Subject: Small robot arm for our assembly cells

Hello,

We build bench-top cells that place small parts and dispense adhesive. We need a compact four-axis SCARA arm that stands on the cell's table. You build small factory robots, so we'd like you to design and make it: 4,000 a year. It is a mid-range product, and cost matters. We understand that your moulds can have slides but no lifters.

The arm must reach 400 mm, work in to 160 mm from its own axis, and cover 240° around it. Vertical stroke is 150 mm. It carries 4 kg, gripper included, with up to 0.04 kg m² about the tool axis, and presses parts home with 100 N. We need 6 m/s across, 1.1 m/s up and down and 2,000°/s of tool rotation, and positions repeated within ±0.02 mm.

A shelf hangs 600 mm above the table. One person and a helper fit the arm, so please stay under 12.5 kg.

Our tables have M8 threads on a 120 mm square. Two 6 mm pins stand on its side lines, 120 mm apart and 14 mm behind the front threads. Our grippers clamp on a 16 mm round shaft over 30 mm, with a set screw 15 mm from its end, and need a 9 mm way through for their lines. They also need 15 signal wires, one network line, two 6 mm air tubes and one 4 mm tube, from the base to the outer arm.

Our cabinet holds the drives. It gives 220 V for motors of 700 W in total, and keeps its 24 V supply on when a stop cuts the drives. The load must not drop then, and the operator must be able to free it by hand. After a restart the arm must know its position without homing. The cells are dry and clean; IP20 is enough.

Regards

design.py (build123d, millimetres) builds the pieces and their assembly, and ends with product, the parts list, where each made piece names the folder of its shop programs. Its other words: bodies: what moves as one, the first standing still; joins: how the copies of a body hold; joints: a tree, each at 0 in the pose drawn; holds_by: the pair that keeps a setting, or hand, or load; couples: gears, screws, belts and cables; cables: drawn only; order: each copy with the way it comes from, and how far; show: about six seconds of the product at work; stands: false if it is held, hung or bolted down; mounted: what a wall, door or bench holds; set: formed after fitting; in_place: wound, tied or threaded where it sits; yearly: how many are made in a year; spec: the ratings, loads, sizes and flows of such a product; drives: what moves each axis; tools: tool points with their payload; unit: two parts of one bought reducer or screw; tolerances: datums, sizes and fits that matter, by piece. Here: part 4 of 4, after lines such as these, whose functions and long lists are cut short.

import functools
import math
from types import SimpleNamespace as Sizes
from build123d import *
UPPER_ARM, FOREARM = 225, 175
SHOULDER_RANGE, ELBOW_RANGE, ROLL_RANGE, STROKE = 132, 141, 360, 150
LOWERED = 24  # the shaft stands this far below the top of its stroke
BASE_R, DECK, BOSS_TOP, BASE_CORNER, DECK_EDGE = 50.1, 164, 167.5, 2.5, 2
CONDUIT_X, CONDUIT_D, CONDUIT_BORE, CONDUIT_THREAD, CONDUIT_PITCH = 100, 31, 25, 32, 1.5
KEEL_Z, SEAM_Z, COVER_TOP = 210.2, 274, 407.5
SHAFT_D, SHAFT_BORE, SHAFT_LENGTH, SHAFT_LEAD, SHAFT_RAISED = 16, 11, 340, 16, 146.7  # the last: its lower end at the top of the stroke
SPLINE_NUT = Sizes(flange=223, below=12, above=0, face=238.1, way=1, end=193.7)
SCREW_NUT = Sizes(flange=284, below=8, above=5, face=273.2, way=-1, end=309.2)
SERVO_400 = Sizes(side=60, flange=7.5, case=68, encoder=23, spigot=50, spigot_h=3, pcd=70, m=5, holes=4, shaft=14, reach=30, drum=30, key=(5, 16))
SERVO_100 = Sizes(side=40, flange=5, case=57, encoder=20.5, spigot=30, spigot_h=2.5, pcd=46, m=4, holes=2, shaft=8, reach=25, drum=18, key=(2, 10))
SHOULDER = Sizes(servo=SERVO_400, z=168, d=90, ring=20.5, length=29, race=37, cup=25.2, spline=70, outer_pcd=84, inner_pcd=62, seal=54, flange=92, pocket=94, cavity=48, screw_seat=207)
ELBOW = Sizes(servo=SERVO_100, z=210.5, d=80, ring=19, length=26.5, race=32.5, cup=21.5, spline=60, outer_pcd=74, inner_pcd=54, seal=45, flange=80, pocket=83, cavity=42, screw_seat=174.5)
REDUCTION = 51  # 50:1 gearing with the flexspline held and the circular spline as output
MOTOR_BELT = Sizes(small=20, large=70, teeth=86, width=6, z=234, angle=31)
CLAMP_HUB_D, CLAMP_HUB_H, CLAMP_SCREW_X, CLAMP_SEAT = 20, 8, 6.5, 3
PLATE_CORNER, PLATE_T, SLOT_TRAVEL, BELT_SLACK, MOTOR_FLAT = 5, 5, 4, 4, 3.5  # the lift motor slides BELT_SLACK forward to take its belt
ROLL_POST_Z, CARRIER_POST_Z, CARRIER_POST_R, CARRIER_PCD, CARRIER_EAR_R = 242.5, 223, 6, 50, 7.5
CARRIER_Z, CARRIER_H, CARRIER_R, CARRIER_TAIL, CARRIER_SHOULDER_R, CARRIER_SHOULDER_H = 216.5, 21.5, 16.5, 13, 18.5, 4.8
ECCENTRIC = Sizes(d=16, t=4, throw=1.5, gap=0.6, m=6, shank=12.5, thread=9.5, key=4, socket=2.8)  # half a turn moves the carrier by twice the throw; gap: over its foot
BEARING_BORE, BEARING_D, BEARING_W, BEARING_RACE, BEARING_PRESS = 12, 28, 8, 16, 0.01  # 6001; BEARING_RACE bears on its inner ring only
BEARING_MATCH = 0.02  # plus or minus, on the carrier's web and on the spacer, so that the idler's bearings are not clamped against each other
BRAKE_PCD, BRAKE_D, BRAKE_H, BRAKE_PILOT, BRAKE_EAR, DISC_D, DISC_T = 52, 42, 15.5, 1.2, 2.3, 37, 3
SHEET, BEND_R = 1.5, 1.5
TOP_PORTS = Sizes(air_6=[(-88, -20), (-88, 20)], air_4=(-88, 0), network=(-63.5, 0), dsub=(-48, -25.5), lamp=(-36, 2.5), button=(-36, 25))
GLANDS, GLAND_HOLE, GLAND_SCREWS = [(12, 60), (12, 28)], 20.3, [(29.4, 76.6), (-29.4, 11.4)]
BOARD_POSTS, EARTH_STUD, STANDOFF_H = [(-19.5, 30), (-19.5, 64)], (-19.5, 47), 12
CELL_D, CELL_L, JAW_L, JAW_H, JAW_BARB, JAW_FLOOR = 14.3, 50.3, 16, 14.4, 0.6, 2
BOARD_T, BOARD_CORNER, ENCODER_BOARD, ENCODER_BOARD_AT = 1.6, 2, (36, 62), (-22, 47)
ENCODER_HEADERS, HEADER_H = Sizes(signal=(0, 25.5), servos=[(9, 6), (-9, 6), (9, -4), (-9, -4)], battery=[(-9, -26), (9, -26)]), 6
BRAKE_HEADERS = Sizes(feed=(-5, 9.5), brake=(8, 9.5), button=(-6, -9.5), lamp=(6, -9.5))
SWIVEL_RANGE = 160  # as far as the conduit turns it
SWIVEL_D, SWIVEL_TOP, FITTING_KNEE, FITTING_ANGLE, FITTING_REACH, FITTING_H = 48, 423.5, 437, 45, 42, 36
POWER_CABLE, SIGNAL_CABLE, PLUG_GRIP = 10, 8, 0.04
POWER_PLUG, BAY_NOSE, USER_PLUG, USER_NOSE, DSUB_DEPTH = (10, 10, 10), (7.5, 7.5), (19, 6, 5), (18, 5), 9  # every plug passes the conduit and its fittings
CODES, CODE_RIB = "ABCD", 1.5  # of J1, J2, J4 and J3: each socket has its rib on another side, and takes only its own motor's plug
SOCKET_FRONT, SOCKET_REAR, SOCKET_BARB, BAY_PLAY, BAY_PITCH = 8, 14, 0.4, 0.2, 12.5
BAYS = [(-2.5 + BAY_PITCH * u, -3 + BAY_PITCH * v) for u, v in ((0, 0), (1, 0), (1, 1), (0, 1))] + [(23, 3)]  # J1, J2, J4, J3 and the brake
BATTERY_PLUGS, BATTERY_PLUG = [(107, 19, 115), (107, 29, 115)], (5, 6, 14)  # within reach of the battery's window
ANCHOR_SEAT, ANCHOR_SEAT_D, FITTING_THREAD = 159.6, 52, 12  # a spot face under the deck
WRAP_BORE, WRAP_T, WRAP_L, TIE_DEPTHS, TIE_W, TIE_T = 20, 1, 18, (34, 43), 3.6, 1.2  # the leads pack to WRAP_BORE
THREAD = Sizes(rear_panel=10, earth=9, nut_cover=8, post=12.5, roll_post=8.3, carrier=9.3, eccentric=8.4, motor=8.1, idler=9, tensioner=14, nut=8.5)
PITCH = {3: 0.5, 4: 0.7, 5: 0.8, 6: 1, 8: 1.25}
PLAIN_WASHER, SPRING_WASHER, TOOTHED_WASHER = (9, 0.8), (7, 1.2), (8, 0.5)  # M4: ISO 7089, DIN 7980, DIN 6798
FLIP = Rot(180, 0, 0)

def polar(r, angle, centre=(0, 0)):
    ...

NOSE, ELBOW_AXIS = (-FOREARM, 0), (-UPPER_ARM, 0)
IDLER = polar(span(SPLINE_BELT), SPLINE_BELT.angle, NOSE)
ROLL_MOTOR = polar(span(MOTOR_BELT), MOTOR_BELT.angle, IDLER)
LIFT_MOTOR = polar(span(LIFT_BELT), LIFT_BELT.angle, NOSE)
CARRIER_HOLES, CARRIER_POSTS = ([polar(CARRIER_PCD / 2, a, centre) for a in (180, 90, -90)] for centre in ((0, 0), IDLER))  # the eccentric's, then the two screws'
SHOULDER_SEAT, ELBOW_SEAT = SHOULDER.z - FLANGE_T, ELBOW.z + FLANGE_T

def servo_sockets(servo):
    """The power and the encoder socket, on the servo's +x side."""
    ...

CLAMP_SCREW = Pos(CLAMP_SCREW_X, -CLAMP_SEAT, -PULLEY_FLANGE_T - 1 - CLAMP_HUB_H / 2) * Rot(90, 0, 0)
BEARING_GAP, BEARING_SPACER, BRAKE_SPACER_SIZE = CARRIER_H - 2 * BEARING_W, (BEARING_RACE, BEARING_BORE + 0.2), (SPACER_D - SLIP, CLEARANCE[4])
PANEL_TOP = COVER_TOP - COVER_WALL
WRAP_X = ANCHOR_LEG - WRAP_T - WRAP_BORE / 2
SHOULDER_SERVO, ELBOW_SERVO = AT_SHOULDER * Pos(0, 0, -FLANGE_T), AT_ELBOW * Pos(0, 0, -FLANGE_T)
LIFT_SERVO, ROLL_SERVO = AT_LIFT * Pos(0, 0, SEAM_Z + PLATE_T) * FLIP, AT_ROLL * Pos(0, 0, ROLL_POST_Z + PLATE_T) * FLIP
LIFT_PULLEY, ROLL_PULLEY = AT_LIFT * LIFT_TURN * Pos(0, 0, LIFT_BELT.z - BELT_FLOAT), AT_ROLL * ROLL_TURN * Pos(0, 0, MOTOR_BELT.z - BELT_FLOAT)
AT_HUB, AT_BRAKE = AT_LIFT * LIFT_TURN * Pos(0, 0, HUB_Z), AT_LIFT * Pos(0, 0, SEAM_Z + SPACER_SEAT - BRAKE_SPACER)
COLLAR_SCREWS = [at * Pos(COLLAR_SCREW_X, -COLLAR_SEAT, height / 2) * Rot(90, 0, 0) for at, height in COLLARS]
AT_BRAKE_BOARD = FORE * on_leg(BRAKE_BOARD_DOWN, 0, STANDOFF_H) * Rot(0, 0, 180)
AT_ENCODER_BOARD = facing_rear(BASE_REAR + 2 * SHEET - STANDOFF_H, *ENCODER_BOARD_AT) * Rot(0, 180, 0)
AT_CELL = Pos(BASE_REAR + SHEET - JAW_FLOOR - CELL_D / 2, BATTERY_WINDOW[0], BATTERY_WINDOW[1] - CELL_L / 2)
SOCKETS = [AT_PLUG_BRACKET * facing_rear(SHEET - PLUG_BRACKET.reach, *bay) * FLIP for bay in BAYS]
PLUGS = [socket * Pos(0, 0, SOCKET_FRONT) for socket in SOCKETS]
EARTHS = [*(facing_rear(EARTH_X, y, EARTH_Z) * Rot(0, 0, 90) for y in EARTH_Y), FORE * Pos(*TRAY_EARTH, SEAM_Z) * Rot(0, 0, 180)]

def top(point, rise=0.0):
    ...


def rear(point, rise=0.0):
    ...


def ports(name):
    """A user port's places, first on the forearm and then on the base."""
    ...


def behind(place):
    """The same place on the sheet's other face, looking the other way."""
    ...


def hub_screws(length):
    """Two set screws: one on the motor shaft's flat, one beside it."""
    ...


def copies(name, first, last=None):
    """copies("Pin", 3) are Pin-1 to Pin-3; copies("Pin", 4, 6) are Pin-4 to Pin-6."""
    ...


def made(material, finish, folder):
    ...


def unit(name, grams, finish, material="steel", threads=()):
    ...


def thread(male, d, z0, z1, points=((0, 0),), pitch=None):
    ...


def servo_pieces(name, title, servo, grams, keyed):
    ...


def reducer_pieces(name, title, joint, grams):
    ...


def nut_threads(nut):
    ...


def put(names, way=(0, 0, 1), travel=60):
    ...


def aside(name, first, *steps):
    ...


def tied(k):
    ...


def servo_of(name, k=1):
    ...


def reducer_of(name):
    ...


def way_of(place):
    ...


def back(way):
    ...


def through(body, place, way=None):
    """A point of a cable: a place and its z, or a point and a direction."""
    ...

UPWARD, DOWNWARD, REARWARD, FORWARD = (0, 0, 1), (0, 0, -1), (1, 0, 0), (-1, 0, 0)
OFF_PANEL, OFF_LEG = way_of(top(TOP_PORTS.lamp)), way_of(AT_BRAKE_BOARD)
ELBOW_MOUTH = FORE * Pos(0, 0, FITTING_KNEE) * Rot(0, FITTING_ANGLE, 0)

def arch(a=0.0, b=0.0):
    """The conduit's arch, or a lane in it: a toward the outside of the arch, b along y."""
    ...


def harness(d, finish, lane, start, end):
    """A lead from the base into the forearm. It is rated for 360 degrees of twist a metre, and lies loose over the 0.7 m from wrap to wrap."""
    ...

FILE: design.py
def plug_end(servo_place, servo, k):
    """Where a lead enters a servo's power plug (0) or encoder plug (1)."""
    return servo_place * servo_sockets(servo)[k] * Pos(0, -11, 4.5) * Rot(-90, 0, 0)


def from_power(k):
    return PLUGS[k] * Pos(0, 0, POWER_PLUG[2])


def power_lead(k, lane, r=15):
    """From a power plug round a bow, which lets the rear panel be drawn out. The lower row's bow passes beside the upper one's."""
    x, y, z = from_power(k).position
    beside, crest, sag = (BAY_PITCH / 2, 94, -0.1) if z < GLANDS[0][1] else (0, 98, -0.3)
    return [through("base", from_power(k)), through("base", (x - r, y + beside, z + r), UPWARD), through("base", (x + 7, (y + lane[1]) / 2, crest), (1, -0.1, sag))]


def on_board(board, point, inward=False):
    place = board * Pos(*point, BOARD_T + HEADER_H)
    return place * FLIP if inward else place


def in_forearm(*points):
    """Points of a lead about J2, each with its direction."""
    return [through("forearm", (x - UPPER_ARM, y, z), way) for x, y, z, way in points]


def to_port(place, depth, *points):
    return [*in_forearm(*points), through("forearm", place * Pos(0, 0, -depth))]


def service_loop(start, x, y, r, side=None):
    """From the rear panel forward, down and round a loop that rises at x, y. It lets the panel be drawn out."""
    _, y0, z = start.position
    side = side or y0
    step = (y - side) / 4
    lean = round(step / r, 2)
    turns = (((x - r, side, z), FORWARD), ((x - 2 * r, side + step, z - r), (0, lean, -1)), ((x - r, y - step, z - 2 * r), (1, lean, 0)), ((x, y, z - r), UPWARD))
    return [through("base", start), *(through("base", *turn) for turn in turns)]


def rear_loop(place, depth, lane, r, side=None):
    return service_loop(place * Pos(0, 0, -depth) * FLIP, CONDUIT_X - WRAP_X + lane[0], lane[1], r, side)


# The leads lie tight in the wraps: nine round the outside, by diameter and angle, and four inside
LANES = {**{name: polar((WRAP_BORE - d) / 2, angle) for name, d, angle in (("network", 5, 31), ("elbow power", 4.5, 68), ("roll power", 4.5, 102), ("lift power", 4.5, 136), ("air 4", 4, 168),
                                                                           ("lift encoder", 4, 200), ("air 6 b", 6, 244), ("air 6 a", 6, 295), ("user", 6, 346))},
         "elbow encoder": (-3.5, -0.5), "roll encoder": (0.7, -1.5), "brake": (-0.5, 2.9), "earth": (3, 1.3)}
STUD_LUG, SUPPLY_LUG, HARNESS_LUG, LINK_LUG, TRAY_LUG = ((place * Pos(11.5, 0, 1.5)).position for place in (behind(rear(EARTH_STUD, SHEET)), *EARTHS))
BAY_PLUGS, BAY_SOCKETS = ([*(f"Power {part} {code}-1" for code in CODES), f"Brake {part}-1"] for part in ("plug", "socket"))
COVER_BOSSES = copies("Cover boss", 2) + copies("Rear cover boss", 2)

SERVO_NAMES = ("AC servo motor 400 W 220 V 1.27 N m 7000 rpm, 60 flange, keyed shaft, oil seal, absolute encoder",
               "AC servo motor 100 W 220 V 0.32 N m 7000 rpm, 40 flange, keyed shaft, oil seal, absolute encoder",
               "AC servo motor 100 W 220 V 0.32 N m 7000 rpm, 40 flange, shaft with flat, absolute encoder")
SCREW_SPLINE, BRAKE, SWIVEL = "ball screw spline 16 x 16, 340 long, hollow, with two rotary nuts", "spring-applied brake 24 V 7 W 0.5 N m", "conduit swivel adapter M32"
STEEL, ALLOY, SHEET_STEEL, PLASTIC, PAINT = "free-cutting steel 11SMnPb30", "aluminium 6061-T6", "steel DC01", "PC-ABS", "#e2e2e2 paint"
STANDARD = {
    "ISO4762 M3x10": ("Washer screw", "Spline pulley screw", "Collar screw", "Clamp screw"), "ISO4762 M3x12": ("Nut flange screw",), "ISO4762 M3x16": ("Arm screw", "Lift pulley screw", "Hub screw"), "ISO4762 M3x25": ("Reducer screw",),
    "ISO4762 M4x12": ("Shoulder flange screw", "Retaining screw"), "ISO4762 M4x20": ("Nut plate screw",), "ISO4762 M4x25": ("Brake screw",),
    "ISO4762 M5x12": ("Elbow flange screw",), "ISO4762 M5x16": ("Shoulder motor screw",), "ISO4762 M6x16": ("Buffer screw",),
    "ISO7045 M3x6": ("Board screw",), "ISO7045 M3x8": ("Socket screw",), "ISO7045 M3x10": ("Nut cover screw",), "ISO7045 M4x8": ("Stay screw", "Lid screw"),
    "ISO7045 M4x10": ("Bracket screw", "Cover screw", "Rear panel screw"), "ISO7045 M4x12": ("Post screw",), "ISO4017 M4x16": ("Tension screw",), "ISO4026 M4x5": ("Lift set screw",), "ISO10642 M4x12": ("Idler screw",),
    "ISO4032 M3": ("Socket nut",), "ISO4032 M4": ("Tension nut",), "CLINCH M4": ("Clinch nut",), "INSERT M4x8": ("Cover insert",), "STANDOFF M3x12": ("Standoff",), "STUD M4x8": ("Earth stud",),
    "BEARING 6001": ("Idler outer ring", "Idler inner ring"), "ORING 57x1.5": ("Flange O-ring",), "ORING 54x1": ("Shoulder O-ring",), "ORING 45x1": ("Elbow O-ring",)}

product = {
    "name": "Four-axis SCARA robot arm, 400 mm reach, 4 kg",
    "yearly": 4000,
    "pieces": {
        "Base": made("aluminium A356", PAINT, "base"),
        "Upper arm": made("aluminium A356", PAINT, "upper_arm"),
        "Forearm tray": {**made("aluminium A356", "#b4b6b8 paint", "forearm_tray"), "threads": thread(False, ECCENTRIC.m, CARRIER_POST_Z, CARRIER_POST_Z - THREAD.eccentric, CARRIER_POSTS[:1])},
        "Cover": made(PLASTIC, "#f6f6f6 plastic", "cover"),
        "Cover boss": made(PLASTIC, "#f6f6f6 plastic", "cover_boss"),
        "Rear cover boss": made(PLASTIC, "#f6f6f6 plastic", "rear_cover_boss"),
        "Nut cover": made(PLASTIC, "#dedede plastic", "nut_cover"),
        "Battery cover": made(PLASTIC, "#dedede plastic", "battery_cover"),
        "Shoulder flange": made(ALLOY, "aluminium", "shoulder_flange"),
        "Elbow flange": made(ALLOY, "aluminium", "elbow_flange"),
        "Wave washer": made(STEEL, "blackened steel", "wave_washer"),
        "Lift motor plate": made("mild steel S235", "zinc steel", "lift_motor_plate"),
        "Roll motor plate": made("mild steel S235", "zinc steel", "roll_motor_plate"),
        "Lift motor pulley": {**made(ALLOY, "aluminium", "lift_motor_pulley"), "set": True},
        "Idler shaft": made("steel C45", "blackened steel", "idler_shaft"),
        "Large pulley flange": made(SHEET_STEEL, "zinc steel", "large_pulley_flange"),
        "Small pulley flange": made(STEEL, "blackened steel", "small_pulley_flange"),
        "Idler pulley": made("sintered steel", "blackened steel", "idler_pulley"),
        "Spline nut pulley": made(ALLOY, "aluminium", "spline_nut_pulley"),
        "Screw nut pulley": made(ALLOY, "aluminium", "screw_nut_pulley"),
        "Idler carrier": made(ALLOY, "aluminium", "idler_carrier"),
        "Tension eccentric": {**made("steel C45", "blackened steel", "tension_eccentric"), "threads": thread(True, ECCENTRIC.m, ECCENTRIC.thread - ECCENTRIC.shank, -ECCENTRIC.shank)},
        "Bearing spacer": made(STEEL, "blackened steel", "bearing_spacer"),
        "Nut plate": made(ALLOY, "aluminium", "nut_plate"),
        "Brake hub": made(STEEL, "blackened steel", "brake_hub"),
        "Brake spacer": made(STEEL, "blackened steel", "brake_spacer"),
        "Lower collar": made("stainless steel 303", "stainless steel", "lower_collar"),
        "Upper collar": made("stainless steel 303", "stainless steel", "upper_collar"),
        "Cable bracket": made(SHEET_STEEL, "#8c8e90 paint", "cable_bracket"),
        "Panel stay": made(SHEET_STEEL, "zinc steel", "panel_stay"),
        "Harness anchor": made(SHEET_STEEL, "zinc steel", "harness_anchor"),
        "Plug bracket": made(SHEET_STEEL, "zinc steel", "plug_bracket"),
        "Rear panel": made(SHEET_STEEL, PAINT, "rear_panel"),
        "Gland plate": made(SHEET_STEEL, PAINT, "gland_plate"),
        "Encoder board": made("FR4", "green", "encoder_board"),
        "Brake board": made("FR4", "green", "brake_board"),
        **servo_pieces("Shoulder", SERVO_NAMES[0], SERVO_400, (850, 280, 90), True),
        **servo_pieces("Elbow", SERVO_NAMES[1], SERVO_100, (310, 90, 50), True),
        **servo_pieces("Wrist", SERVO_NAMES[2], SERVO_100, (310, 90, 50), False),
        **reducer_pieces("Shoulder", "strain wave reducer size 20, 50:1, hat type with crossed roller bearing", SHOULDER, (105, 240, 25, 340, 170)),
        **reducer_pieces("Elbow", "strain wave reducer size 17, 50:1, hat type with crossed roller bearing", ELBOW, (75, 185, 20, 255, 110)),
        "Shaft": unit(SCREW_SPLINE, 241, "chrome"),
        "Screw nut": unit(SCREW_SPLINE, 120, "steel", threads=nut_threads(SCREW_NUT)),
        "Screw nut bearing": unit(SCREW_SPLINE, 90, "steel"),
        "Spline nut": unit(SCREW_SPLINE, 115, "steel", threads=nut_threads(SPLINE_NUT)),
        "Spline nut bearing": unit(SCREW_SPLINE, 75, "steel"),
        "Brake": unit(BRAKE, 130, "zinc steel"),
        "Brake disc": unit(BRAKE, 8, "brown plastic", "phenolic laminate"),
        "Lift belt": unit("timing belt 330-3GT-9", 7, "black rubber", "rubber CR"),
        "Motor belt": unit("timing belt 258-3GT-6", 4, "black rubber", "rubber CR"),
        "Spline belt": unit("timing belt 258-3GT-18", 11, "black rubber", "rubber CR"),
        "Roll motor pulley": unit("timing pulley 3GT, 20 teeth, for a 6 belt, flanged, clamp hub with an 8 bore", 10, "aluminium", ALLOY,
                                  [{"male": False, "d": 3, "pitch": PITCH[3], "from": list((CLAMP_SCREW * Pos(0, 0, -CLAMP_SEAT - 0.5)).position), "to": list((CLAMP_SCREW * Pos(0, 0, -CLAMP_SEAT - 7.5)).position)}]),
        "Shoulder key": unit("parallel key DIN 6885 A 5x5x16", 3, "steel"),
        "Elbow key": unit("parallel key DIN 6885 A 2x2x10", 0.3, "steel"),
        "Motor screw": unit("socket head screw M4 x 12 with captive spring washer", 2.2, "blackened steel", threads=thread(True, 4, 0, SPRING_WASHER[1] - 12)),
        "Earth screw": unit("pan head screw M4 x 8 with captive toothed washer", 1.7, "zinc steel", threads=thread(True, 4, 0, TOOTHED_WASHER[1] - 8)),
        "Earth nut": unit("hexagon nut M4 with captive toothed washer", 1, "zinc steel", threads=thread(False, 4, 0, TOOTHED_WASHER[1] + 3.2)),
        "Plate screw": unit("socket head screw M4 x 12 with captive washer", 2.3, "blackened steel", threads=thread(True, 4, 0, PLAIN_WASHER[1] - 12)),
        "Carrier screw": unit("socket head screw M4 x 14 with captive washer", 2.5, "blackened steel", threads=thread(True, 4, 0, PLAIN_WASHER[1] - 14)),
        "Ring dowel": unit("hollow dowel 6 x 4.3 x 8", 0.9, "steel"),
        "Elbow buffer": unit("polyurethane buffer 18 x 15.7 on a bonded steel bush, for M6", 6, "#c8c8c8 plastic", "TPU"),
        "Servo plug": unit("keyed servo power plug, 4 poles, 250 V 9 A", 5, "black plastic", "PBT-GF30"),
        "Encoder plug": unit("keyed shielded encoder plug, 7 poles, 30 V 1 A", 5, "black plastic", "PBT-GF30"),
        **{f"Power plug {code}": unit(f"latching plug, coding {code}, 4 poles, 250 V 9 A", 2.5, "white plastic", "PA6") for code in CODES},
        **{f"Power socket {code}": unit(f"snap-in panel socket, coding {code}, 4 poles, 250 V 9 A", 3, "white plastic", "PA6") for code in CODES},
        "Brake plug": unit("keyed latching plug, 4 poles in one row at 2.5 mm, 50 V 3 A", 1.5, "black plastic", "PA6"),
        "Brake socket": unit("keyed snap-in panel socket, 4 poles in one row at 2.5 mm, 50 V 3 A", 2, "black plastic", "PA6"),
        "Air fitting 6": unit("push-in bulkhead union 6, M14 x 1, 1 MPa", 20, "chrome", "brass", thread(True, 14, 0, -11, pitch=1)),
        "Air fitting 4": unit("push-in bulkhead union 4, M12 x 1, 1 MPa", 14, "chrome", "brass", thread(True, 12, 0, -11, pitch=1)),
        "Bulkhead nut": unit("panel nut M14 x 1", 3, "chrome", "brass", thread(False, 14, 0, 4, pitch=1)),
        "Panel nut": unit("panel nut M12 x 1", 1.4, "chrome", "brass", thread(False, 12, 0, 3, pitch=1)),
        "Network socket": unit("RJ45 Cat5e panel coupler", 10, "black plastic", "ABS"),
        "D-sub socket": unit("D-sub DA-15 socket with a keyed 2 x 8 header behind", 9, "zinc steel"),
        "User plug": unit("keyed plug, 2 x 8 poles at 2 mm, 100 V 3 A", 1.5, "white plastic", "PA6"),
        "Jack screw": unit("D-sub jack screw M3 x 6", 1, "chrome", "brass", thread(True, 3, 0, -6)),
        "Lamp": unit("LED dome indicator lamp 24 V 0.4 W, M12 x 1", 8, "#b5401c plastic", "PC", thread(True, 12, 0, -9, pitch=1)),
        "Brake button": unit("momentary push button 24 V 2 A, M12 x 1", 7, "stainless steel", "stainless steel", thread(True, 12, 0, -9, pitch=1)),
        "Swivel base": unit(SWIVEL, 17, "#303030 plastic", "PA6", thread(True, CONDUIT_THREAD, 0, -9, pitch=CONDUIT_PITCH)),
        "Swivel ring": unit(SWIVEL, 10, "#303030 plastic", "PA6", thread(False, CONDUIT_THREAD, SWIVEL_TOP - PANEL_TOP, SWIVEL_TOP - PANEL_TOP - 10.5, pitch=CONDUIT_PITCH)),
        "Conduit nut": unit("locknut M32 x 1.5", 12, "chrome", "brass", thread(False, CONDUIT_THREAD, 0, 4, pitch=CONDUIT_PITCH)),
        "Conduit elbow": unit("conduit fitting M32, 45 degrees", 50, "#303030 plastic", "PA6", thread(True, CONDUIT_THREAD, 0, -9, pitch=CONDUIT_PITCH)),
        "Conduit fitting": unit("conduit fitting M32, straight", 42, "#303030 plastic", "PA6", thread(True, CONDUIT_THREAD, 0, -FITTING_THREAD, pitch=CONDUIT_PITCH)),
        "Power gland": unit("cable gland M20 x 1.5 for 6 to 12", 12, "#303030 plastic", "PA6", thread(True, 20, 0, -9, pitch=1.5)),
        "Signal gland": unit("cable gland M20 x 1.5 for 5 to 9", 12, "#303030 plastic", "PA6", thread(True, 20, 0, -9, pitch=1.5)),
        "Gland nut": unit("locknut M20 x 1.5", 6, "chrome", "brass", thread(False, 20, 0, 3.5, pitch=1.5)),
        "Battery plug": unit("keyed in-line plug and socket, 2 ways", 0.6, "white plastic", "PA6"),
        "Cable tie": unit("cable tie 3.6 x 140", 0.6, "black plastic", "PA6"),
        "Harness wrap": unit("self-fusing rubber tape, 18 wide", 1.5, "black rubber", "rubber EPDM"),
        "Stop screw": {"bought": "ISO4762 M8x12", "finish": "zinc steel"},
        "Earth lug": unit("ring terminal M4", 0.6, "tin", "copper"),
        "Cell pad": unit("self-adhesive foam strip 8 x 44 x 3", 0.2, "black rubber", "foam"),
        "Battery": unit("primary cell ER14505 3.6 V 2.4 Ah with lead and plug", 19, "#6a3fa0 plastic"),
        **{name: {"bought": size} for size, names in STANDARD.items() for name in names}},
    "bodies": {
        "base": ["Base-1"],
        "shoulder rotor": ["Shoulder rotor-1", "Shoulder key-1", "Shoulder wave generator-1", "Wave washer-1", "Retaining screw-1", *copies("Washer screw", 3)],
        "upper arm": ["Upper arm-1", "Shoulder circular spline-1", "Elbow circular spline-1", "Shoulder O-ring-1", "Elbow O-ring-1", *copies("Arm screw", 32)],
        "elbow rotor": ["Elbow rotor-1", "Elbow key-1", "Elbow wave generator-1", "Wave washer-2", "Retaining screw-2", *copies("Washer screw", 4, 6)],
        "forearm": [
            *(f"{name}-1" for name in ("Forearm tray", "Cover", "Nut cover", "Elbow buffer", "Buffer screw", "Elbow flange", "Elbow stator", "Elbow encoder", "Elbow flexspline", "Elbow bearing ring", "Elbow rollers", "Lift motor plate", "Roll motor plate",
                                       "Brake", "Lift belt", "Motor belt", "Spline belt", "Tension screw", "Tension nut", "Idler carrier", "Tension eccentric", "Spline nut bearing", "Screw nut bearing", "Nut plate", "Cable bracket", "Panel stay", "Air fitting 4",
                                       "Network socket", "D-sub socket", "Lamp", "Brake button", "Brake board", "Swivel base", "User plug")),
            *(copy for name, count in {"Elbow flange screw": 4, "Motor screw": 6, "Wrist stator": 2, "Wrist encoder": 2, "Ring dowel": 2, "Plate screw": 6, "Carrier screw": 2, "Brake spacer": 3, "Brake screw": 3, "Idler outer ring": 2, "Nut plate screw": 3,
                                       "Nut flange screw": 12, "Nut cover screw": 4, "Stay screw": 3, "Clinch nut": 9, "Bracket screw": 2, "Cover screw": 6, "Cover boss": 2, "Rear cover boss": 2, "Cover insert": 4, "Post screw": 4, "Air fitting 6": 2, "Bulkhead nut": 2, "Socket screw": 2,
                                       "Jack screw": 2, "Socket nut": 2, "Standoff": 2, "Board screw": 2}.items() for copy in copies(name, count)),
            "Flange O-ring-2", "Earth lug-5", "Earth screw-4", "Harness anchor-2", "Conduit nut-2", "Harness wrap-2", *copies("Cable tie", 3, 4), "Panel nut-1", *copies("Panel nut", 3, 4), *copies("Socket nut", 5, 6), *copies("Reducer screw", 13, 24), *copies("Servo plug", 2, 4), *copies("Encoder plug", 2, 4)],
        "lift rotor": ["Wrist rotor-1", "Lift motor pulley-1", "Brake hub-1", "Brake disc-1", *copies("Large pulley flange", 2), *copies("Hub screw", 2), *copies("Lift set screw", 2)],
        "screw nut": ["Screw nut-1", "Screw nut pulley-1", *copies("Lift pulley screw", 4)],
        "roll rotor": ["Wrist rotor-2", "Roll motor pulley-1", "Clamp screw-1"],
        "idler": ["Idler shaft-1", "Idler pulley-1", "Small pulley flange-1", "Idler screw-1", "Bearing spacer-1", *copies("Idler inner ring", 2)],
        "spline nut": ["Spline nut-1", "Spline nut pulley-1", *copies("Spline pulley screw", 4)],
        "shaft": ["Shaft-1", "Lower collar-1", "Upper collar-1", *copies("Collar screw", 2)],
        "swivel": ["Swivel ring-1", "Conduit elbow-1"]},
    "joins": [
        *([nut, sheet, "press"] for nut, sheet in zip(copies("Clinch nut", 13), ["Cable bracket-1"] * 8 + ["Panel stay-1"] + ["Rear panel-1"] * 4)),
        *([standoff, sheet, "press"] for standoff, sheet in zip(copies("Standoff", 4), ["Cable bracket-1"] * 2 + ["Gland plate-1"] * 2)),
        *([dowel, "Forearm tray-1", "press"] for dowel in copies("Ring dowel", 2)),
        *([boss, "Cover-1", "glue"] for boss in COVER_BOSSES),
        *([boss, insert, "overmould"] for boss, insert in zip(COVER_BOSSES, copies("Cover insert", 4))),
        *([ring, "Idler carrier-1", "press"] for ring in copies("Idler outer ring", 2)),
        *([plug, stator, "press"] for name in ("Servo plug", "Encoder plug") for plug, stator in zip(copies(name, 4), ["Shoulder stator-1", "Elbow stator-1", *copies("Wrist stator", 2)])),  # each also latches
        *([plug, socket, "press"] for plug, socket in zip(BAY_PLUGS + copies("User plug", 2), BAY_SOCKETS + copies("D-sub socket", 2))),
        *([socket, "Plug bracket-1", "snap"] for socket in BAY_SOCKETS),
        *([tie, f"Harness {part}-{1 + k // 2}", "tie"] for k, tie in enumerate(copies("Cable tie", 4)) for part in ("anchor", "wrap")),
        *(["Lift motor pulley-1", flange, "stake"] for flange in copies("Large pulley flange", 2)),
        ["Roll motor pulley-1", "Wrist rotor-2", "clamp"],
        ["Earth stud-1", "Gland plate-1", "press"], ["Battery-1", "Battery cover-1", "snap"], ["Cell pad-1", "Battery cover-1", "glue"], ["Lower collar-1", "Shaft-1", "clamp"], ["Upper collar-1", "Shaft-1", "clamp"]],
    "joints": [
        {"name": "shoulder", "type": "hinge", "on": "base", "moves": "upper arm", "at": [0, 0, SHOULDER.z + 12], "axis": UPWARD, "range": [-SHOULDER_RANGE, SHOULDER_RANGE]},
        {"name": "elbow", "type": "hinge", "on": "upper arm", "moves": "forearm", "at": [-UPPER_ARM, 0, ELBOW.z - 11], "axis": UPWARD, "range": [-ELBOW_RANGE, ELBOW_RANGE]},
        {"name": "roll", "type": "hinge", "on": "forearm", "moves": "spline nut", "at": [-UPPER_ARM - FOREARM, 0, SPLINE_NUT.flange], "axis": UPWARD, "range": [-ROLL_RANGE, ROLL_RANGE]},
        {"name": "lift", "type": "slide", "on": "spline nut", "moves": "shaft", "at": [-UPPER_ARM - FOREARM, 0, SPLINE_NUT.flange], "axis": UPWARD, "range": [LOWERED - STROKE, LOWERED]},
        {"name": "shoulder rotor", "type": "hinge", "on": "base", "moves": "shoulder rotor", "at": [0, 0, SHOULDER_SEAT], "axis": UPWARD},
        *({"name": name, "type": "hinge", "on": "forearm", "moves": name, "at": [x - UPPER_ARM, y, z], "axis": UPWARD} for name, (x, y), z in (
            ("elbow rotor", (0, 0), ELBOW_SEAT), ("screw nut", NOSE, SCREW_NUT.flange), ("lift rotor", LIFT_MOTOR, SEAM_Z + PLATE_T), ("idler", IDLER, CARRIER_Z + CARRIER_H / 2), ("roll rotor", ROLL_MOTOR, ROLL_POST_Z + PLATE_T))),
        {"name": "swivel", "type": "hinge", "on": "forearm", "moves": "swivel", "at": [-UPPER_ARM, 0, PANEL_TOP + 8], "axis": UPWARD, "range": [-SWIVEL_RANGE, SWIVEL_RANGE], "holds_by": "load"}],  # the conduit turns and holds it
    "couples": [
        {"follows": "shoulder rotor", "drive": "shoulder", "ratio": REDUCTION, "between": ["Shoulder wave generator-1", "Shoulder circular spline-1"], "unit": True},
        {"follows": "elbow rotor", "drive": "elbow", "ratio": -REDUCTION, "between": ["Elbow wave generator-1", "Elbow circular spline-1"], "unit": True},
        {"follows": "screw nut", "drive": "lift", "ratio": -360 / SHAFT_LEAD, "between": ["Screw nut-1", "Shaft-1"], "unit": True},  # it also turns one to one with the roll
        {"follows": "lift rotor", "drive": "screw nut", "between": ["Lift motor pulley-1", "Screw nut pulley-1"], "belt": "Lift belt-1"},
        {"follows": "idler", "drive": "roll", "between": ["Idler pulley-1", "Spline nut pulley-1"], "belt": "Spline belt-1"},
        {"follows": "roll rotor", "drive": "idler", "between": ["Roll motor pulley-1", "Idler pulley-1"], "belt": "Motor belt-1"}],
    # The reducers limit J1 and the peak of J2. The rest is 0.32 N m (0.95 peak) through reducer or belts, less 10 to 20% of losses.
    # At full speed the motors of J1 to J3 turn 6100 rpm and that of J4 4850. J4's peak pulls 311 N in the spline belt, which bears 360.
    # The brake holds 0.5 N m; shaft and payload ask 0.09 N m. Through the shut screw nut they also ask 0.1 N m of J4, which the drag
    # of the preloaded nuts, of two taut belts and of the motor's cogging, geared up 11.2 times, holds about three times over.
    "drives": [
        {"joint": "shoulder", "by": ["Shoulder stator-1", "Shoulder rotor-1"], "rated": 24.5, "peak": 55, "speed": 720},
        {"joint": "elbow", "by": ["Elbow stator-1", "Elbow rotor-1"], "rated": 13, "peak": 33, "speed": 720},
        {"joint": "lift", "by": ["Wrist stator-1", "Wrist rotor-1"], "rated": 130, "peak": 390, "speed": 1300, "brake": True, "with": "roll"},
        {"joint": "roll", "by": ["Wrist stator-2", "Wrist rotor-2"], "rated": 3.2, "peak": 9.5, "speed": 2600}],
    "tools": [{"on": "Shaft-1", "at": [-UPPER_ARM - FOREARM, 0, SHAFT_RAISED - LOWERED], "payload_kg": 4}],
    # Rails, all but the cell's from the cabinet, which fuses them and whose two-channel stop cuts the four servo drives and the brake output:
    #   motor power  3 x 220 V and earth: power cable, upper gland, one coded socket, plug and lead a motor. The drives limit the current:
    #                J1 2.8 A (1.27 N m x 51 x 0.85 = 55 N m) and J2 2.6 A (0.76 N m, 33 N m), their reducers' repeated peaks; J3 and J4 3.3 A (0.95 N m; 1.1 A rated)
    #   24 V 0.5 A   brake 0.3 A from the J3 drive's brake output or the release button, lamp 15 mA: the one-row socket, brake lead, brake board, whose suppressor lets the brake shut at once
    #   5 V 0.6 A    four absolute encoders, each with a 22 AWG supply pair and an RS-485 pair to its drive: signal cable (3 to 15 m), lower gland, encoder board, one lead an encoder; the screens run through, and are earthed at the board
    #   3.6 V 0.1 mA the cell keeps the encoders' turn counts: either battery plug, a limiting resistor and a blocking diode, the same encoder leads
    #   earth        the base is the star point: the power cable's earth, the tray's lead and the gland plate's each have a screw in it. One conductor to a lug, one lug to a terminal, a toothed washer on each;
    #                a core runs in each motor's lead; panel and bracket are bonded by their screws on bare seats
    #   user lines   15 wires at 0.5 A, Cat5e and three air tubes at 0.59 MPa, from the rear panel to the port panel
    "cables": [
        {"d": CONDUIT_D, "finish": "#3c3c3c plastic", "through": [through("base", (CONDUIT_X, 0, DECK + FITTING_H - 18), UPWARD), *arch(), through("swivel", ELBOW_MOUTH * Pos(0, 0, FITTING_REACH - 18) * FLIP)]},
        {"d": POWER_CABLE, "finish": "black rubber", "through": [through("base", rear(GLANDS[0], z) * FLIP) for z in (33, -8)]},
        *({"d": d, "finish": finish, "through": [through("base", rear(GLANDS[0], -7.5) * Pos(y / 8, z / 8) * FLIP), through("base", socket * Pos(0, 0, -SOCKET_REAR))]}
          for socket, (y, z), (d, finish) in zip(SOCKETS, BAYS, [(4, "orange plastic")] * len(CODES) + [(3.5, "grey plastic")])),
        {"d": SIGNAL_CABLE, "finish": "black rubber", "through": [through("base", rear(GLANDS[1], 33) * FLIP), through("base", (115, *GLANDS[1]), FORWARD), through("base", (85, -6, 45), (-0.1, -0.7, 0.7)),
                                                                  through("base", on_board(AT_ENCODER_BOARD, ENCODER_HEADERS.signal, True))]},
        {"d": 2.5, "finish": "green plastic", "through": [through("base", rear(GLANDS[0], -7.5) * Pos(-3, 0) * FLIP), through("base", (107, -5, 48), (-0.45, -0.1, -0.9)), through("base", (97, 11, 38), (-0.4, 0.9, 0.2)),
                                                          through("base", (56, 15, 30), (0, -0.8, -0.6)), through("base", (86, 0, 27), (0.95, -0.25, 0.25)), through("base", SUPPLY_LUG, (0.5, 0, -0.87))]},
        {"d": 2.5, "finish": "green plastic", "through": [through("base", STUD_LUG, (-0.4, 0.7, -0.6)), through("base", (117, 1, 35), (-1, 0.1, -0.1)), through("base", (104, -2, 34), (-1, -0.2, 0)), through("base", (28, -12, 20), (0, -1, 0)),
                                                          through("base", (91, -22, 29), (1, 0, 0.1)), through("base", LINK_LUG, (0.5, 0, -0.87))]},
        {"d": 5, "finish": "orange plastic", "through": [*service_loop(from_power(0), 36, -6, 16), through("base", plug_end(SHOULDER_SERVO, SERVO_400, 0))]},
        {"d": 4, "finish": "green plastic", "through": [*service_loop(on_board(AT_ENCODER_BOARD, ENCODER_HEADERS.servos[3]), 36, 6, 12), through("base", plug_end(SHOULDER_SERVO, SERVO_400, 1))]},
        {"d": 2, "finish": "red plastic", "through": [through("base", AT_CELL * Pos(0, 0, CELL_L)), through("base", (115, 20, 152), FORWARD), through("base", Pos(*BATTERY_PLUGS[0]) * Pos(0, 0, BATTERY_PLUG[2]) * FLIP)]},
        *({"d": 2, "finish": "red plastic", "through": [through("base", plug, DOWNWARD), through("base", (x + 4, y, 72), DOWNWARD), through("base", (x, y, 36), DOWNWARD), through("base", (x, 10, 20), (0, -1, 0)),
                                                        through("base", (x, turn, 20), (0, -1, 0)), through("base", on_board(AT_ENCODER_BOARD, header, True))]}
          for plug, header, x, y, turn in zip(BATTERY_PLUGS, ENCODER_HEADERS.battery, (101, 97), (33, 37), (0, -14))),
        harness(2.5, "green plastic", LANES["earth"], [through("base", HARNESS_LUG, UPWARD), through("base", (114, 32, 44), UPWARD), through("base", (104, 28, 85), (-0.4, -0.4, 0.82))],
                [*in_forearm((4, -26, 320, (0.2, -0.6, -0.77))), through("forearm", TRAY_LUG, (0.5, 0, -0.87))]),
        *(harness(4.5, "orange plastic", LANES[f"{name} power"], power_lead(k, LANES[f"{name} power"]), [*in_forearm(*way), through("forearm", plug_end(at, SERVO_100, 0))])
          for name, at, k, way in (("elbow", ELBOW_SERVO, 1, ()), ("roll", ROLL_SERVO, 2, ()), ("lift", LIFT_SERVO, 3, [(-7, 2, 341, (-0.7, -0.7, 0.2)), (-25, -15, 350, (-0.9, -0.4, 0))]))),
        *(harness(4, "green plastic", LANES[f"{name} encoder"], service_loop(on_board(AT_ENCODER_BOARD, header), x, y, 12), [*in_forearm(*way), through("forearm", plug_end(at, SERVO_100, 1))])
          for name, at, header, x, y, way in zip(("lift", "elbow", "roll"), (LIFT_SERVO, ELBOW_SERVO, ROLL_SERVO), ENCODER_HEADERS.servos, (82, 72, 92), (-26, -3, -26), ([(-7, 1, 342, (-0.8, -0.6, 0.1)), (-30, -17, 351, (-0.7, -0.7, 0))], (), ()))),
        harness(3.5, "grey plastic", LANES["brake"], power_lead(4, LANES["brake"]), [*in_forearm((1, 1, 341, (0.3, -0.9, -0.4))), through("forearm", on_board(AT_BRAKE_BOARD, BRAKE_HEADERS.feed, True))]),
        harness(6, "blue plastic", LANES["air 6 a"], rear_loop(ports("air_6")[2], 13, LANES["air 6 a"], 20), to_port(ports("air_6")[0], 13, (-28, 3, 335, (-1, 0, 0.1)), (-70, -1, 359, (-0.8, -0.5, 0.4)))),
        harness(6, "grey plastic", LANES["air 6 b"], rear_loop(ports("air_6")[3], 13, LANES["air 6 b"], 20), to_port(ports("air_6")[1], 13, (-42, 12, 333, (-1, 0, 0.2)))),
        harness(4, "blue plastic", LANES["air 4"], rear_loop(ports("air_4")[1], 13, LANES["air 4"], 15), to_port(ports("air_4")[0], 13, (-40, 7, 341, (-1, 0, 0.2)))),
        harness(5, "grey plastic", LANES["network"], rear_loop(ports("network")[1], 16, LANES["network"], 27), to_port(ports("network")[0], 16, (-32, 8, 338, (-1, 0, 0.3)))),
        harness(6, "black plastic", LANES["user"], rear_loop(ports("dsub")[1], DSUB_DEPTH + USER_PLUG[2], LANES["user"], 26, -24), to_port(ports("dsub")[0], DSUB_DEPTH + USER_PLUG[2], (-22, -4, 336, (-0.7, -0.7, 0)), (-40, -19, 361, (-0.1, -0.1, 1)))),
        {"d": 2.5, "finish": "red plastic", "through": [through("forearm", on_board(AT_BRAKE_BOARD, BRAKE_HEADERS.brake)), through("forearm", (-UPPER_ARM, -28, 305), DOWNWARD), through("forearm", (-UPPER_ARM - 24, -24, 246), FORWARD), through("forearm", AT_BRAKE * Pos(BRAKE_D / 2, 0, -10), FORWARD)]},
        *({"d": 2.5, "finish": "black plastic", "through": [through("forearm", on_board(AT_BRAKE_BOARD, header)), through("forearm", top(port, -depth))]} for header, port, depth in ((BRAKE_HEADERS.button, TOP_PORTS.button, 14), (BRAKE_HEADERS.lamp, TOP_PORTS.lamp, 12)))],
    # Set screws and the screws of drives and stops go in with threadlocker, the conduit's fittings with thread sealant; J1 and J2 motors seat on liquid gasket; the reducers are greased.
    "order": [
        {"put": ["Base-1"]},
        aside("shoulder motor", servo_of("Shoulder"), put("Shoulder key-1", REARWARD, 40), put("Shoulder flange-1"), put(copies("Shoulder motor screw", 4), DOWNWARD, 110)),
        put("@shoulder motor", UPWARD, 120), put(copies("Shoulder flange screw", 8)), put("Flange O-ring-1"), put(reducer_of("Shoulder")), put(copies("Reducer screw", 12)),
        put("Shoulder wave generator-1"), put("Wave washer-1"), put([*copies("Washer screw", 3), "Retaining screw-1"]), put(["Shoulder O-ring-1", *copies("Stop screw", 2)]),
        put("Upper arm-1"), put(copies("Arm screw", 16)),
        aside("elbow drive", servo_of("Elbow"), put("Elbow key-1", (0, 1, 0), 40), put("Elbow flange-1", DOWNWARD), put(copies("Motor screw", 2), UPWARD, 100), put("Flange O-ring-2", DOWNWARD), put(reducer_of("Elbow"), DOWNWARD),
              put(copies("Reducer screw", 13, 24), DOWNWARD), put("Elbow wave generator-1", DOWNWARD), put("Wave washer-2", DOWNWARD), put([*copies("Washer screw", 4, 6), "Retaining screw-2"], DOWNWARD)),
        aside("idler unit", "Idler carrier-1", put(["Idler outer ring-1", "Idler inner ring-1"], DOWNWARD, 20), put("Bearing spacer-1", UPWARD, 20), put(["Idler outer ring-2", "Idler inner ring-2"], UPWARD, 20),
              put("Idler shaft-1", DOWNWARD, 50)),
        aside("roll unit", servo_of("Wrist", 2), put("Roll motor plate-1", DOWNWARD), put(copies("Motor screw", 5, 6), UPWARD, 100), put("Roll motor pulley-1", DOWNWARD, 30), put("Clamp screw-1", way_of(ROLL_PULLEY * CLAMP_SCREW), 20)),

        aside("lift unit", servo_of("Wrist", 1), put("Lift motor plate-1", DOWNWARD), put(copies("Motor screw", 3, 4), UPWARD, 100),
              aside("lift pulley", "Lift motor pulley-1", put("Large pulley flange-1", DOWNWARD, 20), put("Large pulley flange-2", UPWARD, 20), put("Brake hub-1", DOWNWARD, 20), put(copies("Hub screw", 2), UPWARD, 30)),
              # A gauge on the motor plate holds the hub's end at HUB_END while the set screws are tightened
              put("@lift pulley", DOWNWARD, 30), *(put(screw, way_of(place), 30) for screw, place in zip(copies("Lift set screw", 2), hub_screws(0))),
              {"put": ["Lift belt-1"], "in_place": "wound"}, put(copies("Brake spacer", 3), DOWNWARD, 30), put(["Brake-1", "Brake disc-1"], DOWNWARD, 30), put(copies("Brake screw", 3), DOWNWARD, 40)),
        aside("screw spline", ["Shaft-1", "Screw nut-1", "Screw nut bearing-1"], aside("nut plate unit", "Nut plate-1", put("Tension nut-1", REARWARD, 20), put("Tension screw-1", REARWARD, 30)),
              put("@nut plate unit", DOWNWARD, 180), put(copies("Nut flange screw", 7, 12), UPWARD, 200), put("Screw nut pulley-1", DOWNWARD, 170), put(copies("Lift pulley screw", 4), DOWNWARD, 170)),
        aside("forearm unit", "Forearm tray-1", put("@elbow drive", DOWNWARD, 110), put(copies("Elbow flange screw", 4), UPWARD, 100), put("Elbow buffer-1", DOWNWARD), put("Buffer screw-1", DOWNWARD),
              put(["Spline nut bearing-1", "Spline nut-1"], UPWARD, 110), put(copies("Nut flange screw", 6), UPWARD, 90), put("@idler unit", UPWARD, 90), put(copies("Carrier screw", 2), UPWARD, 70),
              # The eccentric is screwed in with the carrier at the back of its slots. Both belts drop on with it at the front, over pulleys that have no upper flange yet
              put("Tension eccentric-1", UPWARD, 70), put("Idler pulley-1", UPWARD, 70), put("Motor belt-1", UPWARD, 70), put("Spline nut pulley-1", UPWARD, 90), put(copies("Spline pulley screw", 4), UPWARD, 90),
              put("Spline belt-1", UPWARD, 70), put("Small pulley flange-1", UPWARD, 70), put("Idler screw-1", UPWARD, 70),
              {"put": ["@roll unit"], "path": [[*polar(8, MOTOR_BELT.angle + 180), 0], [0, 0, 100]]}, put(copies("Plate screw", 4, 6), UPWARD, 100),
              # The lift unit lies at the front of its slots, with its belt slack on the spline nut's pulley. The shaft enters the spline nut in sight, long before its pulley enters that belt
              put("@lift unit", UPWARD, 100), put(copies("Ring dowel", 2), UPWARD, 90), put("@screw spline", UPWARD, 250), put(copies("Nut plate screw", 3), UPWARD, 100), put(copies("Plate screw", 3), UPWARD, 100),
              put(["Servo plug-2", "Encoder plug-2"], (0, 1, 0), 10), put([*copies("Servo plug", 3, 4), *copies("Encoder plug", 3, 4)], REARWARD, 10)),
        put("Elbow O-ring-1"), put("@forearm unit", UPWARD, 120), put(copies("Arm screw", 17, 32), DOWNWARD, 40),
        aside("stay unit", "Panel stay-1", put("Clinch nut-9", back(OFF_PANEL), 10)), put("@stay unit", UPWARD, 200), put(copies("Stay screw", 2), UPWARD, 200),
        aside("port panel", "Cable bracket-1", put(copies("Clinch nut", 2), back(OFF_PANEL), 10), put(copies("Clinch nut", 3, 4), DOWNWARD, 10), put(copies("Clinch nut", 5, 8), FORWARD, 10), put(copies("Standoff", 2), back(OFF_LEG), 20),
              put("Brake board-1", OFF_LEG, 20), put(copies("Board screw", 2), OFF_LEG, 20),
              put([*copies("Air fitting 6", 2), "Air fitting 4-1", "Network socket-1", "D-sub socket-1", "Lamp-1", "Brake button-1"], OFF_PANEL, 40), put([*copies("Socket screw", 2), *copies("Jack screw", 2)], OFF_PANEL, 30),
              put([*copies("Bulkhead nut", 2), "Panel nut-1", *copies("Panel nut", 3, 4), *copies("Socket nut", 2), *copies("Socket nut", 5, 6)], back(OFF_PANEL), 30), put(["Swivel base-1", "Swivel ring-1"], UPWARD, 30),
              put("Harness anchor-2", DOWNWARD, 20), {"put": ["Conduit nut-2"], "path": [[0, 0, -10], [0, -60, 0]]}, put("User plug-1", back(OFF_PANEL), 20), *tied(2)),
        put("Earth lug-5", UPWARD, 100), put("Earth screw-4", UPWARD, 100), put("@port panel", UPWARD, 220), put(copies("Bracket screw", 2), REARWARD, 30), put("Stay screw-3", OFF_PANEL, 40),
        *(aside(f"boss {k}", f"Cover insert-{k}", put(boss, UPWARD, 20)) for k, boss in enumerate(COVER_BOSSES, 1)),  # each leaves its mould with the insert in it
        aside("cover unit", "Cover-1", *(put(f"@boss {k}", DOWNWARD, 20) for k in range(1, 5))), put("@cover unit", UPWARD, 220),
        put(copies("Cover screw", 2), OFF_PANEL, 40), put(copies("Cover screw", 3, 4)), put(copies("Cover screw", 5, 6), REARWARD, 30), put(copies("Post screw", 4), DOWNWARD, 110),
        put("Nut cover-1", DOWNWARD, 100), put(copies("Nut cover screw", 4), DOWNWARD, 40), put("Lower collar-1", DOWNWARD, 50), put("Upper collar-1", UPWARD, 30),
        *(put(screw, way_of(place), 30) for screw, place in zip(copies("Collar screw", 2), COLLAR_SCREWS)),
        # The harness is made and tested with its plugs on; they are fed through the fittings and the conduit one at a time
        put(["Conduit elbow-1", "Conduit fitting-1"]), *({"put": [name], "path": [[0, 0, -10], [70, 0, 0]]} for name in ("Harness anchor-1", "Conduit nut-1")), *tied(1),
        put(copies("Earth lug", 2, 4), REARWARD, 40), put(copies("Earth screw", 3), REARWARD, 40), put(["Servo plug-1", "Encoder plug-1"], REARWARD, 10), put(copies("Battery plug", 2), REARWARD, 80),
        aside("gland unit", "Gland plate-1", put([*copies("Standoff", 3, 4), "Earth stud-1"], REARWARD, 20), put("Signal gland-1", REARWARD, 20), put(["Gland nut-2", "Earth lug-1"], FORWARD, 20), put("Earth nut-1", FORWARD, 20)),
        aside("battery unit", "Battery cover-1", put("Cell pad-1", FORWARD, 30), put("Battery-1", FORWARD, 30)),
        aside("rear unit", "Rear panel-1", put(copies("Clinch nut", 10, 13), FORWARD, 10), put([*copies("Air fitting 6", 3, 4), "Air fitting 4-2", "Network socket-2", "D-sub socket-2"], REARWARD, 40),
              put([*copies("Socket screw", 3, 4), *copies("Jack screw", 3, 4)], REARWARD, 30), put([*copies("Bulkhead nut", 3, 4), "Panel nut-2", *copies("Socket nut", 3, 4), *copies("Socket nut", 7, 8)], FORWARD, 30),
              put("@gland unit", REARWARD, 30), put(copies("Lid screw", 2), REARWARD, 30), put("Power gland-1", REARWARD, 20), put("Plug bracket-1", FORWARD, 20), {"put": ["Gland nut-1"], "path": [[-10, 0, 0], [0, 0, 30]]},
              put(BAY_SOCKETS, REARWARD, 12), put([*BAY_PLUGS, "User plug-2", "Encoder board-1"], FORWARD, 30), put(copies("Board screw", 3, 4), FORWARD, 30)),
        # The service loops let the rear unit stand 80 behind the base while its leads and tubes are plugged in
        put("@rear unit", REARWARD, 80), put(copies("Rear panel screw", 4), REARWARD, 40), put("@battery unit", REARWARD, 40), put(copies("Lid screw", 3, 4), REARWARD, 40)],
    "show": [
        {"move": {"shoulder": 35, "elbow": 75, "swivel": -85, "roll": -110, "lift": 20}, "seconds": 1.2},
        {"move": {"lift": -115}, "seconds": 0.6},
        {"move": {"lift": 20}, "seconds": 0.6},
        {"move": {"shoulder": -40, "elbow": -80, "swivel": 92, "roll": 270}, "seconds": 1.6},
        {"move": {"lift": -115}, "seconds": 0.6},
        {"move": {"lift": 20}, "seconds": 0.6},
        {"move": {"shoulder": 0, "elbow": 0, "swivel": 0, "roll": 0, "lift": 0}, "seconds": 1.2}],
    "tolerances": {name: {"datums": [[r, 0, z]], "features": [{"at": [r, 0, z + BEARING_GAP], "place": BEARING_MATCH}]}
                   for name, r, z in (("Idler carrier", BEARING_D / 2 - 1, BEARING_W - CARRIER_H), ("Bearing spacer", BEARING_RACE / 2 - 1, 0))},
    "stands": False,
    "mounted": ["Base-1"],
    "spec": {"grams": 11000, "volts": 220, "watts": 700, "ip": 20, "loads": [{"on": "Shaft-1", "newtons": 100, "way": UPWARD, "at": [-UPPER_ARM - FOREARM, 0, SHAFT_RAISED - LOWERED]}]},
}
